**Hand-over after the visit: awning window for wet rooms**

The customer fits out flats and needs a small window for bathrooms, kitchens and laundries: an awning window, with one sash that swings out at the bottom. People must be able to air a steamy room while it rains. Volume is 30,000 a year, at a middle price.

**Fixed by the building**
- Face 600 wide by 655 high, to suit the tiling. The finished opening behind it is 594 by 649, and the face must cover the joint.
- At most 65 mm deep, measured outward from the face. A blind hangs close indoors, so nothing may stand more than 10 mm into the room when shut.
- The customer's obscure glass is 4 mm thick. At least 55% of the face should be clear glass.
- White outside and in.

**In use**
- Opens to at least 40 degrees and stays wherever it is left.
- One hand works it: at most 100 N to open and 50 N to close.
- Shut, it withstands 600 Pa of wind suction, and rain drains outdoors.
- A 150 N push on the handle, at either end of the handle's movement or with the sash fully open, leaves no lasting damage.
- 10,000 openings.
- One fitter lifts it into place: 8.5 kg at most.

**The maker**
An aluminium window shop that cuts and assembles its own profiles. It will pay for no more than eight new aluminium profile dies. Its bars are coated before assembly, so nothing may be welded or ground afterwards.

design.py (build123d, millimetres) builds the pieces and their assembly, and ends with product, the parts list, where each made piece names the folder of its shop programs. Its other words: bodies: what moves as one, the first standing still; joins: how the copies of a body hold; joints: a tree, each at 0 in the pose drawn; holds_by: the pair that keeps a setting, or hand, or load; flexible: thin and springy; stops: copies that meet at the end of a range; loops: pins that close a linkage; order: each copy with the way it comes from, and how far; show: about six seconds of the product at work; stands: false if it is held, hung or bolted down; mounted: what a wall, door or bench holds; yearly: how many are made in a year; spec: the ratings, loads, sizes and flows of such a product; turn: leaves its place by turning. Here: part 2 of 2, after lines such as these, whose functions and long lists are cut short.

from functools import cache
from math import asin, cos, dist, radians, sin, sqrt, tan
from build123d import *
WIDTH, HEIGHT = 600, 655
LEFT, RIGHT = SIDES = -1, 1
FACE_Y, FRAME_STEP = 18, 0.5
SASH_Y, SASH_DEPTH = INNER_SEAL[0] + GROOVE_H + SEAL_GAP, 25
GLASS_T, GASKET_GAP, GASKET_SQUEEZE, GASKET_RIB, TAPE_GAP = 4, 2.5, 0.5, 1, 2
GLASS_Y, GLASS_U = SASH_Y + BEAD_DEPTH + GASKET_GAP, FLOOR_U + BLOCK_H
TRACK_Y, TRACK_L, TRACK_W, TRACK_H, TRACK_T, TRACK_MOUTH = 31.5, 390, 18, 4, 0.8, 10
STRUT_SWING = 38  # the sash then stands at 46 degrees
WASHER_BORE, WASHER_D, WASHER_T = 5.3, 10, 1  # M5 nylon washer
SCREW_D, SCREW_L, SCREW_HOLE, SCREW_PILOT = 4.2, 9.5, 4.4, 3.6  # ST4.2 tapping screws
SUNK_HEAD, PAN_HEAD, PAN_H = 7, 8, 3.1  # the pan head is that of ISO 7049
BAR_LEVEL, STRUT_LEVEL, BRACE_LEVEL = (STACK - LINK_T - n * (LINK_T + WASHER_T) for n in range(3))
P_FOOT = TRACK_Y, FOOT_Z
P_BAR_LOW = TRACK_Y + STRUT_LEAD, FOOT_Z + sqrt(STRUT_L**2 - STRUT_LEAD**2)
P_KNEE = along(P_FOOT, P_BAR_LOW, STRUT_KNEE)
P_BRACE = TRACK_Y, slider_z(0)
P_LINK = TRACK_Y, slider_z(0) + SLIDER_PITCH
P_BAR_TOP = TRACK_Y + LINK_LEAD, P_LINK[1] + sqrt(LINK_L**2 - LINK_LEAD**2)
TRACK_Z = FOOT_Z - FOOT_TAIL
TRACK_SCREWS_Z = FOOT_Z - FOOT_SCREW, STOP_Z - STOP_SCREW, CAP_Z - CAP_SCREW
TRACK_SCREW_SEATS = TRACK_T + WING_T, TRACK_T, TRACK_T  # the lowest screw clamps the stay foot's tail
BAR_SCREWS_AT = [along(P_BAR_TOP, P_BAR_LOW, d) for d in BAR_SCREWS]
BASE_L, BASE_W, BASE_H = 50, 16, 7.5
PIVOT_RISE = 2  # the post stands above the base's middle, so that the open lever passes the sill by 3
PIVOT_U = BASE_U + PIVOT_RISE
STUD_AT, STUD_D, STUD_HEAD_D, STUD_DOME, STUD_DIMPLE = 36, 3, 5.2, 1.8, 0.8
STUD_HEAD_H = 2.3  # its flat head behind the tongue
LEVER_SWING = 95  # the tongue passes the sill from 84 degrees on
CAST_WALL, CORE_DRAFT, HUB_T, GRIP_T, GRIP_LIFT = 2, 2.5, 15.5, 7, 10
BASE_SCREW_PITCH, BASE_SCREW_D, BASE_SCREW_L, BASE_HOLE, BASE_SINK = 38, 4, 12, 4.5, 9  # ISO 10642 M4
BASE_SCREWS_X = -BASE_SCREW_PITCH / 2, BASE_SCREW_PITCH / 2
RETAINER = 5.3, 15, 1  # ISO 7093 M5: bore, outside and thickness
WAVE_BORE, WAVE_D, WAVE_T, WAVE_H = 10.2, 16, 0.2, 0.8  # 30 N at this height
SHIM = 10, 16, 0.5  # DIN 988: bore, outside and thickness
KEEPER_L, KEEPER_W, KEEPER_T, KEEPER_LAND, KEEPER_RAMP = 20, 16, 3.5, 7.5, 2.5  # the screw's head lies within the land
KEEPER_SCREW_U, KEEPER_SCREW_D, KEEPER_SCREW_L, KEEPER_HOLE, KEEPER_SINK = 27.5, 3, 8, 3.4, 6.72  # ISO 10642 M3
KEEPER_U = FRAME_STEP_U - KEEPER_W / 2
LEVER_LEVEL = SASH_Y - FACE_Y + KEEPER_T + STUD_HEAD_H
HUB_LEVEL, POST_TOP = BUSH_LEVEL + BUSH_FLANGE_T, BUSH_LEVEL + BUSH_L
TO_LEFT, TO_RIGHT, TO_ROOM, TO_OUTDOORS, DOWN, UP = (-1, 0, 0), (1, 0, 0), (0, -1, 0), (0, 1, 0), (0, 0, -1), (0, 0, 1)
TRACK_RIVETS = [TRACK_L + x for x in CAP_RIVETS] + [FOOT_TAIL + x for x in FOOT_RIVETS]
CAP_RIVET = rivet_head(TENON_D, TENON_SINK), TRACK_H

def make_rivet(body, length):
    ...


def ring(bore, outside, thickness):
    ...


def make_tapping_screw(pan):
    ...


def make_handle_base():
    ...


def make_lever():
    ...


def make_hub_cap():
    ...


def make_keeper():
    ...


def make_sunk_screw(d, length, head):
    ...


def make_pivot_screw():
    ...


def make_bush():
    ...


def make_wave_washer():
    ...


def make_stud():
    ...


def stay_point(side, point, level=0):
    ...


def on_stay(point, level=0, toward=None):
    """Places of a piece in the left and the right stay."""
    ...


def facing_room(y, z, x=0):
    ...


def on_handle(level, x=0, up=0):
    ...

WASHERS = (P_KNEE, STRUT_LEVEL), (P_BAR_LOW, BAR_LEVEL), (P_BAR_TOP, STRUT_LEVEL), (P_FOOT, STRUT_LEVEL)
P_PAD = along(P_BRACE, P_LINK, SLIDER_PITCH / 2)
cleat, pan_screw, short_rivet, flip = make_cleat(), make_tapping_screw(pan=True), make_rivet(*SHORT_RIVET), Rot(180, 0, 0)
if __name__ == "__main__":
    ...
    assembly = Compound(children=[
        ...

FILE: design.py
        *[at * make_rivet(*CAP_RIVET) for x in TRACK_RIVETS for at in on_stay((TRACK_Y, TRACK_Z + x))],  # Cap rivet
        *[at * ring(WASHER_BORE, WASHER_D, WASHER_T) for point, level in WASHERS for at in on_stay(point, level - WASHER_T)],  # Pivot washer
        *[at * pan_screw for z, seat in zip(TRACK_SCREWS_Z, TRACK_SCREW_SEATS) for at in on_stay((TRACK_Y, z), seat)],  # Track screw

        *[at * flip * pan_screw for point in BAR_SCREWS_AT[:-1] for at in on_stay(point, BAR_LEVEL)],  # Slot screw
        *[at * flip * make_tapping_screw(pan=False) for at in on_stay(BAR_SCREWS_AT[-1], BAR_LEVEL)],  # Bar screw
        facing_room(FACE_Y, KEEPER_U) * make_keeper(),  # Keeper-1
        facing_room(FACE_Y - KEEPER_T, KEEPER_SCREW_U) * make_sunk_screw(KEEPER_SCREW_D, KEEPER_SCREW_L, KEEPER_SINK),  # Keeper screw-1
        on_handle(0) * make_handle_base(),  # Handle base-1
        *[on_handle(BASE_H, x, -PIVOT_RISE) * make_sunk_screw(BASE_SCREW_D, BASE_SCREW_L, BASE_SINK) for x in BASE_SCREWS_X],  # Base screw
        on_handle(BASE_H) * make_wave_washer(),  # Wave washer-1
        on_handle(BASE_H + WAVE_H) * ring(*SHIM),  # Shim-1
        on_handle(HUB_LEVEL) * Rot(180, 0, 0) * make_bush(),  # Bush-1
        on_handle(LEVER_LEVEL) * make_lever(),  # Lever-1
        on_handle(LEVER_LEVEL - STUD_HEAD_H, up=-STUD_AT) * make_stud(),  # Wear stud-1
        on_handle(POST_TOP) * ring(*RETAINER),  # Retaining washer-1
        on_handle(POST_TOP + RETAINER[2]) * make_pivot_screw(),  # Pivot screw-1
        on_handle(LEVER_LEVEL + HUB_T) * make_hub_cap(),  # Hub cap-1
    ])


def made(material, finish, *names, **more):
    return {name: {"folder": name.lower().replace(" ", "_"), "material": material, "finish": finish, **more} for name in names}


A2 = {"material": "stainless steel 304", "finish": "stainless steel"}


def tapping_screw(kind, start):
    return {"bought": f"{kind} tapping screw ST4.2 x {SCREW_L}, cross recess, A2", **A2,
            "threads": [{"male": True, "d": SCREW_D, "pitch": -1.4, "from": [0, 0, start], "to": [0, 0, -SCREW_L]}]}


def copies(name, count, first=1, step=1):
    return [f"{name}-{first + step * n}" for n in range(count)]


def put(names, way, travel=30):
    return {"put": names.split(", ") if isinstance(names, str) else names, "from": list(way), "travel": travel}


def rectangle_steps(members, first_cleat):
    """Cleats slide into both rails; the uprights, then the upper rail, come down onto them."""
    low, high, left, right = members
    cleats = copies("Cleat", 4, first_cleat)
    return [{"put": [low]}, put(cleats[0], TO_RIGHT, 60), put(cleats[1], TO_LEFT, 60), put(left, UP, 80), put(right, UP, 80),
            {"group": f"upper {first_cleat}", "steps": [{"put": [high]}, put(cleats[2], TO_LEFT, 60), put(cleats[3], TO_RIGHT, 60)]},
            put(f"@upper {first_cleat}", UP, 80)]


def corner_joins(members, cleat):
    """Both members are crimped to the cleat, and a bonding sealant closes their mitre."""
    low, high, left, right = members
    pairs = (low, right), (low, left), (high, left), (high, right)
    return [[f"Cleat-{cleat + n}", member, "crimp"] for n, pair in enumerate(pairs) for member in pair] + [[*pair, "glue"] for pair in pairs]


FRAME = "Sill-1", "Head-1", "Left jamb-1", "Right jamb-1"
SASH = "Bottom rail-1", "Top rail-1", "Left stile-1", "Right stile-1"
BEADS = "Left bead-1", "Right bead-1", "Top bead-1"
TAPES = "Rail tape-1", "Rail tape-2", "Stile tape-1", "Stile tape-2"
GASKETS = "Rail gasket-1", "Rail gasket-2", "Stile gasket-1", "Stile gasket-2"
BLOCKS = *copies("Setting block", 2), *copies("Edge block", 3)
INNER_SEALS = "Inner rail seal-1", "Inner rail seal-2", "Inner jamb seal-1", "Inner jamb seal-2"
OUTER_SEALS = "Outer rail seal-1", "Outer jamb seal-1", "Outer jamb seal-2"
HANDS = (1, "left", LEFT), (2, "right", RIGHT)


def stay_bodies(n, hand):
    return {f"{hand} strut": [f"Strut-{n}", f"Short rivet-{n + 4}", f"Pivot washer-{n}", f"Pivot washer-{n + 6}"],
            f"{hand} slider": [f"Slider-{n}", f"Friction pad-{n}", f"Pad spring-{n}", f"Friction screw-{n}"],
            f"{hand} brace": [f"Brace-{n}", f"Short rivet-{n}"],
            f"{hand} link": [f"Short link-{n}", f"Short rivet-{n + 2}"]}


def stay_stakes(n):
    return [[rivet, f"{piece}-{n}", "stake"] for rivet, piece in [
        (f"Short rivet-{n}", "Brace"), (f"Short rivet-{n + 2}", "Short link"), (f"Short rivet-{n + 4}", "Strut"),
        (f"Short rivet-{n + 6}", "Sash bar"), (f"Short rivet-{n + 8}", "Sash bar"), (f"Short rivet-{n + 10}", "Stay foot"),
        (f"Cap rivet-{n}", "End cap"), (f"Cap rivet-{n + 2}", "End cap"), (f"Cap rivet-{n + 4}", "Stay foot"), (f"Cap rivet-{n + 6}", "Stay foot")]]


def hinge(name, on, moves, side, point, level, **more):
    return {"name": name, "type": "hinge", "on": on, "moves": moves, "at": stay_point(side, point, level), "axis": TO_LEFT, **more}


def stay_joints(n, hand, side):
    return [{"name": f"{hand} slide", "type": "slide", "on": "frame", "moves": f"{hand} slider", "at": stay_point(side, P_PAD, TRACK_H / 2), "axis": [0, 0, -1],
             "holds_by": [f"Friction pad-{n}", f"Track-{n}"]},
            hinge(f"{hand} brace", f"{hand} slider", f"{hand} brace", side, P_BRACE, BRACE_LEVEL),
            hinge(f"{hand} link", f"{hand} slider", f"{hand} link", side, P_LINK, BRACE_LEVEL)]


def loop(first, second, side, point, level):
    return {"between": [first, second], "at": stay_point(side, point, level), "axis": TO_LEFT}


def stay_steps(n, side):
    """The links are riveted pair by pair in a jig. The track slides over the slider; then foot and cap are riveted into its ends."""
    up, down, slider = (-side, 0, 0), (side, 0, 0), f"slider {n}"
    return [{"put": [f"Strut-{n}"]}, put(f"Pivot washer-{n + 2}", up), put(f"Sash bar-{n}", up), put(f"Short rivet-{n + 6}", down),
            {"group": slider, "steps": [
                {"put": [f"Slider-{n}"]}, put(f"Brace-{n}, Short link-{n}", up), put(f"Short rivet-{n}, Short rivet-{n + 2}", down),
                put(f"Friction screw-{n}", up), put(f"Pad spring-{n}", down), put(f"Friction pad-{n}", down)]},
            put(f"Pivot washer-{n}, Pivot washer-{n + 4}", down), put("@" + slider, down), put(f"Short rivet-{n + 4}, Short rivet-{n + 8}", down),
            put(f"Track-{n}", DOWN, TRACK_L), put(f"Stay foot-{n}", DOWN, 50), put(f"Cap rivet-{n + 4}, Cap rivet-{n + 6}", down),
            put(f"Pivot washer-{n + 6}", DOWN), put(f"Short rivet-{n + 10}", up),
            put(f"End cap-{n}", UP, 60), put(f"Cap rivet-{n}, Cap rivet-{n + 2}", down)]


product = {
    "name": "Top-hung aluminium window",
    "yearly": 30000,

    "pieces": {
        **made("aluminium 6063-T6", "white paint", *(name[:-2] for name in FRAME + SASH), set=True),
        **made("aluminium 6063-T6", "white paint", *(name[:-2] for name in BEADS)),
        **made("aluminium 6063-T6", "aluminium", "Cleat"),
        **made("rubber EPDM", "black rubber", "Inner rail seal", "Inner jamb seal", "Outer rail seal", "Outer jamb seal", "Rail gasket", "Stile gasket",
               "Setting block", "Edge block"),
        **made("foam", "black foam", "Rail tape", "Stile tape"),
        **made("stainless steel 304", "stainless steel", "Track", "Strut", "Brace", "Short link", "Sash bar"),
        **made("stainless steel 304", "stainless steel", "Short rivet", "Cap rivet", "Wear stud", set=True),
        **made("stainless spring steel 301", "stainless steel", "Pad spring", flexible=True),
        **made("PA6-GF30", "black plastic", "Keeper"),
        **made("acetal (POM)", "black plastic", "Slider"),
        **made("PA6", "white plastic", "Friction pad"),
        **made("TPE", "black plastic", "Hub cap"),
        **made("zinc", "zinc", "End cap", "Stay foot"),
        **made("zinc", "black paint", "Handle base", "Lever"),
        "Pane": {"bought": f"patterned obscure glass {GLASS_T} mm, {WIDTH - 2 * GLASS_U} x {HEIGHT - 2 * GLASS_U}", "material": "glass", "finish": "frosted glass"},
        "Pivot washer": {"bought": "NYLON M5"},
        "Track screw": tapping_screw("ISO 7049 pan head", 0),
        "Slot screw": tapping_screw("ISO 7049 pan head", 0),
        "Bar screw": tapping_screw(f"countersunk {SUNK_HEAD} mm head", -1.4),
        # The four kinds of machine screw are ordered with a patch that locks and seals their threads (DIN 267-28).
        "Friction screw": {"bought": "ISO4026 M4x6", **A2},
        "Keeper screw": {"bought": "ISO10642 M3x8", **A2},
        "Base screw": {"bought": "ISO10642 M4x12", **A2, "finish": "blackened steel"},
        "Pivot screw": {"bought": "ISO7380 M5x10", **A2},
        "Retaining washer": {"bought": "large or penny washer ISO7093 M5, 15 x 1, A2", **A2},
        "Shim": {"bought": "shim ring 10 x 16 x 0.5, DIN 988, A2", **A2},
        "Wave washer": {"bought": "wave spring washer 10 x 16 x 0.2, for 10 mm shaft, 30 N", "material": "stainless spring steel 301",
                        "finish": "stainless steel", "flexible": True},
        "Bush": {"bought": "flanged plain bush 10 x 12 x 15, flange 18, plastic", "material": "filled pa6 with solid lubricant", "finish": "dark grey plastic"},
    },
    "bodies": {
        "frame": list(FRAME),
        "sash": [*SASH, *BEADS, *TAPES, *GASKETS, "Pane-1", *copies("Cleat", 4, 5), *BLOCKS, *copies("Sash bar", 2), *copies("Bar screw", 2),
                 *copies("Slot screw", 4), *copies("Short rivet", 4, 7), *copies("Pivot washer", 4, 3),
                 "Handle base-1", *copies("Base screw", 2), "Wave washer-1", "Shim-1", "Retaining washer-1", "Pivot screw-1"],
        "lever": ["Lever-1", "Bush-1", "Hub cap-1", "Wear stud-1"],
        **stay_bodies(1, "left"), **stay_bodies(2, "right"),
    },

    "joins": [  # tape and blocks are self-adhesive
        *corner_joins(FRAME, 1), *corner_joins(SASH, 5), *stay_stakes(1), *stay_stakes(2),
        *[[bead, member, "snap"] for bead, member in zip(BEADS, (SASH[2], SASH[3], SASH[1]))],
        *[[bead, SASH[0], "glue"] for bead in BEADS[:2]],  # sealant in the two lower mitres
        *[[seal, member, "snap"] for seal, member in zip(INNER_SEALS + OUTER_SEALS, FRAME + FRAME[1:])],
        *[[rail, jamb, "glue"] for rail in INNER_SEALS[:2] for jamb in INNER_SEALS[2:]],  # the seals' corners are bonded
        *[[OUTER_SEALS[0], jamb, "glue"] for jamb in OUTER_SEALS[1:]],
        *[[tape, member, "glue"] for tape, member in zip(TAPES, SASH)],
        *[[block, member, "glue"] for block, member in zip(BLOCKS, (SASH[0], SASH[0], SASH[2], SASH[3], SASH[1]))],
        ["Bush-1", "Lever-1", "press"], ["Hub cap-1", "Lever-1", "press"], ["Wear stud-1", "Lever-1", "stake"],
    ],
    "joints": [
        # "open" is the swing of the left strut; the sash follows it. Each friction screw is set until its slider drags with 30 N.
        hinge("open", "frame", "left strut", LEFT, P_FOOT, STRUT_LEVEL, range=[0, STRUT_SWING], after={"lever": LEVER_SWING}, holds_by=["Friction pad-1", "Track-1"]),
        hinge("sash", "left strut", "sash", LEFT, P_BAR_LOW, BAR_LEVEL),
        hinge("right strut", "frame", "right strut", RIGHT, P_FOOT, STRUT_LEVEL),
        *[joint for hand in HANDS for joint in stay_joints(*hand)],
        {"name": "lever", "type": "hinge", "on": "sash", "moves": "lever", "at": [0, SASH_Y - LEVER_LEVEL, PIVOT_U], "axis": [0, -1, 0],
         "range": [0, LEVER_SWING], "holds_by": ["Retaining washer-1", "Lever-1"]},  # pressed together by the wave washer
    ],
    "loops": [
        *[loop(f"{hand} brace", f"{hand} strut", side, P_KNEE, STRUT_LEVEL) for _, hand, side in HANDS],
        *[loop(f"{hand} link", "sash", side, P_BAR_TOP, STRUT_LEVEL) for _, hand, side in HANDS],
        loop("right strut", "sash", RIGHT, P_BAR_LOW, BAR_LEVEL),
    ],
    "stops": [
        {"joint": "open", "at": 0, "between": ["Sash bar-1", "End cap-1"]},
        {"joint": "open", "at": STRUT_SWING, "between": ["Slider-1", "Track-1"]},
        {"joint": "lever", "at": 0, "between": ["Lever-1", "Handle base-1"]},
        {"joint": "lever", "at": LEVER_SWING, "between": ["Lever-1", "Handle base-1"]},
    ],
    "order": [
        *rectangle_steps(FRAME, 1), *[put(seal, TO_OUTDOORS, 50) for seal in INNER_SEALS + OUTER_SEALS],
        put("Keeper-1", TO_ROOM), put("Keeper screw-1", TO_ROOM),
        {"group": "left stay", "steps": stay_steps(1, LEFT)},
        {"group": "right stay", "steps": stay_steps(2, RIGHT)},
        {"put": ["@left stay"], "path": [[5, 0, 0], [0, 0, -40], [0, 60, 0]]}, {"put": ["@right stay"], "path": [[-5, 0, 0], [0, 0, -40], [0, 60, 0]]},
        put(copies("Track screw", 3, 1, 2), TO_RIGHT), put(copies("Track screw", 3, 2, 2), TO_LEFT),
        {"group": "sash", "steps": [
            *rectangle_steps(SASH, 5),
            *[put(block, way, 20) for block, way in zip(BLOCKS, (UP, UP, TO_RIGHT, TO_LEFT, DOWN))],
            *[put(tape, TO_ROOM, 60) for tape in TAPES],
            {"put": ["Pane-1"], "turn": {"at": [0, GLASS_Y, GLASS_U], "axis": [1, 0, 0], "angle": 6}, "path": [[0, -2.6, 25], [0, -80, 0]]},
            *[put(piece, TO_ROOM, 50) for piece in BEADS + GASKETS]]},  # a bead is tilted in toe first before it snaps
        put("@sash", TO_OUTDOORS, 80),
        put("Bar screw-1", TO_LEFT), put("Bar screw-2", TO_RIGHT), put("Slot screw-1, Slot screw-3", TO_LEFT), put("Slot screw-2, Slot screw-4", TO_RIGHT),
        put("Handle base-1", TO_ROOM), put("Base screw-1, Base screw-2", TO_ROOM), put("Wave washer-1", TO_ROOM), put("Shim-1", TO_ROOM),
        {"group": "lever", "steps": [{"put": ["Lever-1"]}, put("Wear stud-1", TO_OUTDOORS), put("Bush-1", TO_OUTDOORS)]},
        put("@lever", TO_ROOM), put("Retaining washer-1", TO_ROOM), put("Pivot screw-1", TO_ROOM), put("Hub cap-1", TO_ROOM),
    ],
    "show": [
        {"move": {"lever": LEVER_SWING}, "seconds": 1},
        {"move": {"open": STRUT_SWING}, "seconds": 2},
        {"move": {"open": 0}, "seconds": 2},
        {"move": {"lever": 0}, "seconds": 1},
    ],
    "spec": {"size": [WIDTH, None, HEIGHT], "grams": 7000,
             "loads": [{"on": "Pane-1", "newtons": 200, "way": TO_OUTDOORS},  # wind suction of 600 Pa, on the lock and both end caps
                       {"joint": "lever", "newtons": 150}]},  # a hand against the stops
    "stands": False,
    "mounted": list(FRAME),
}
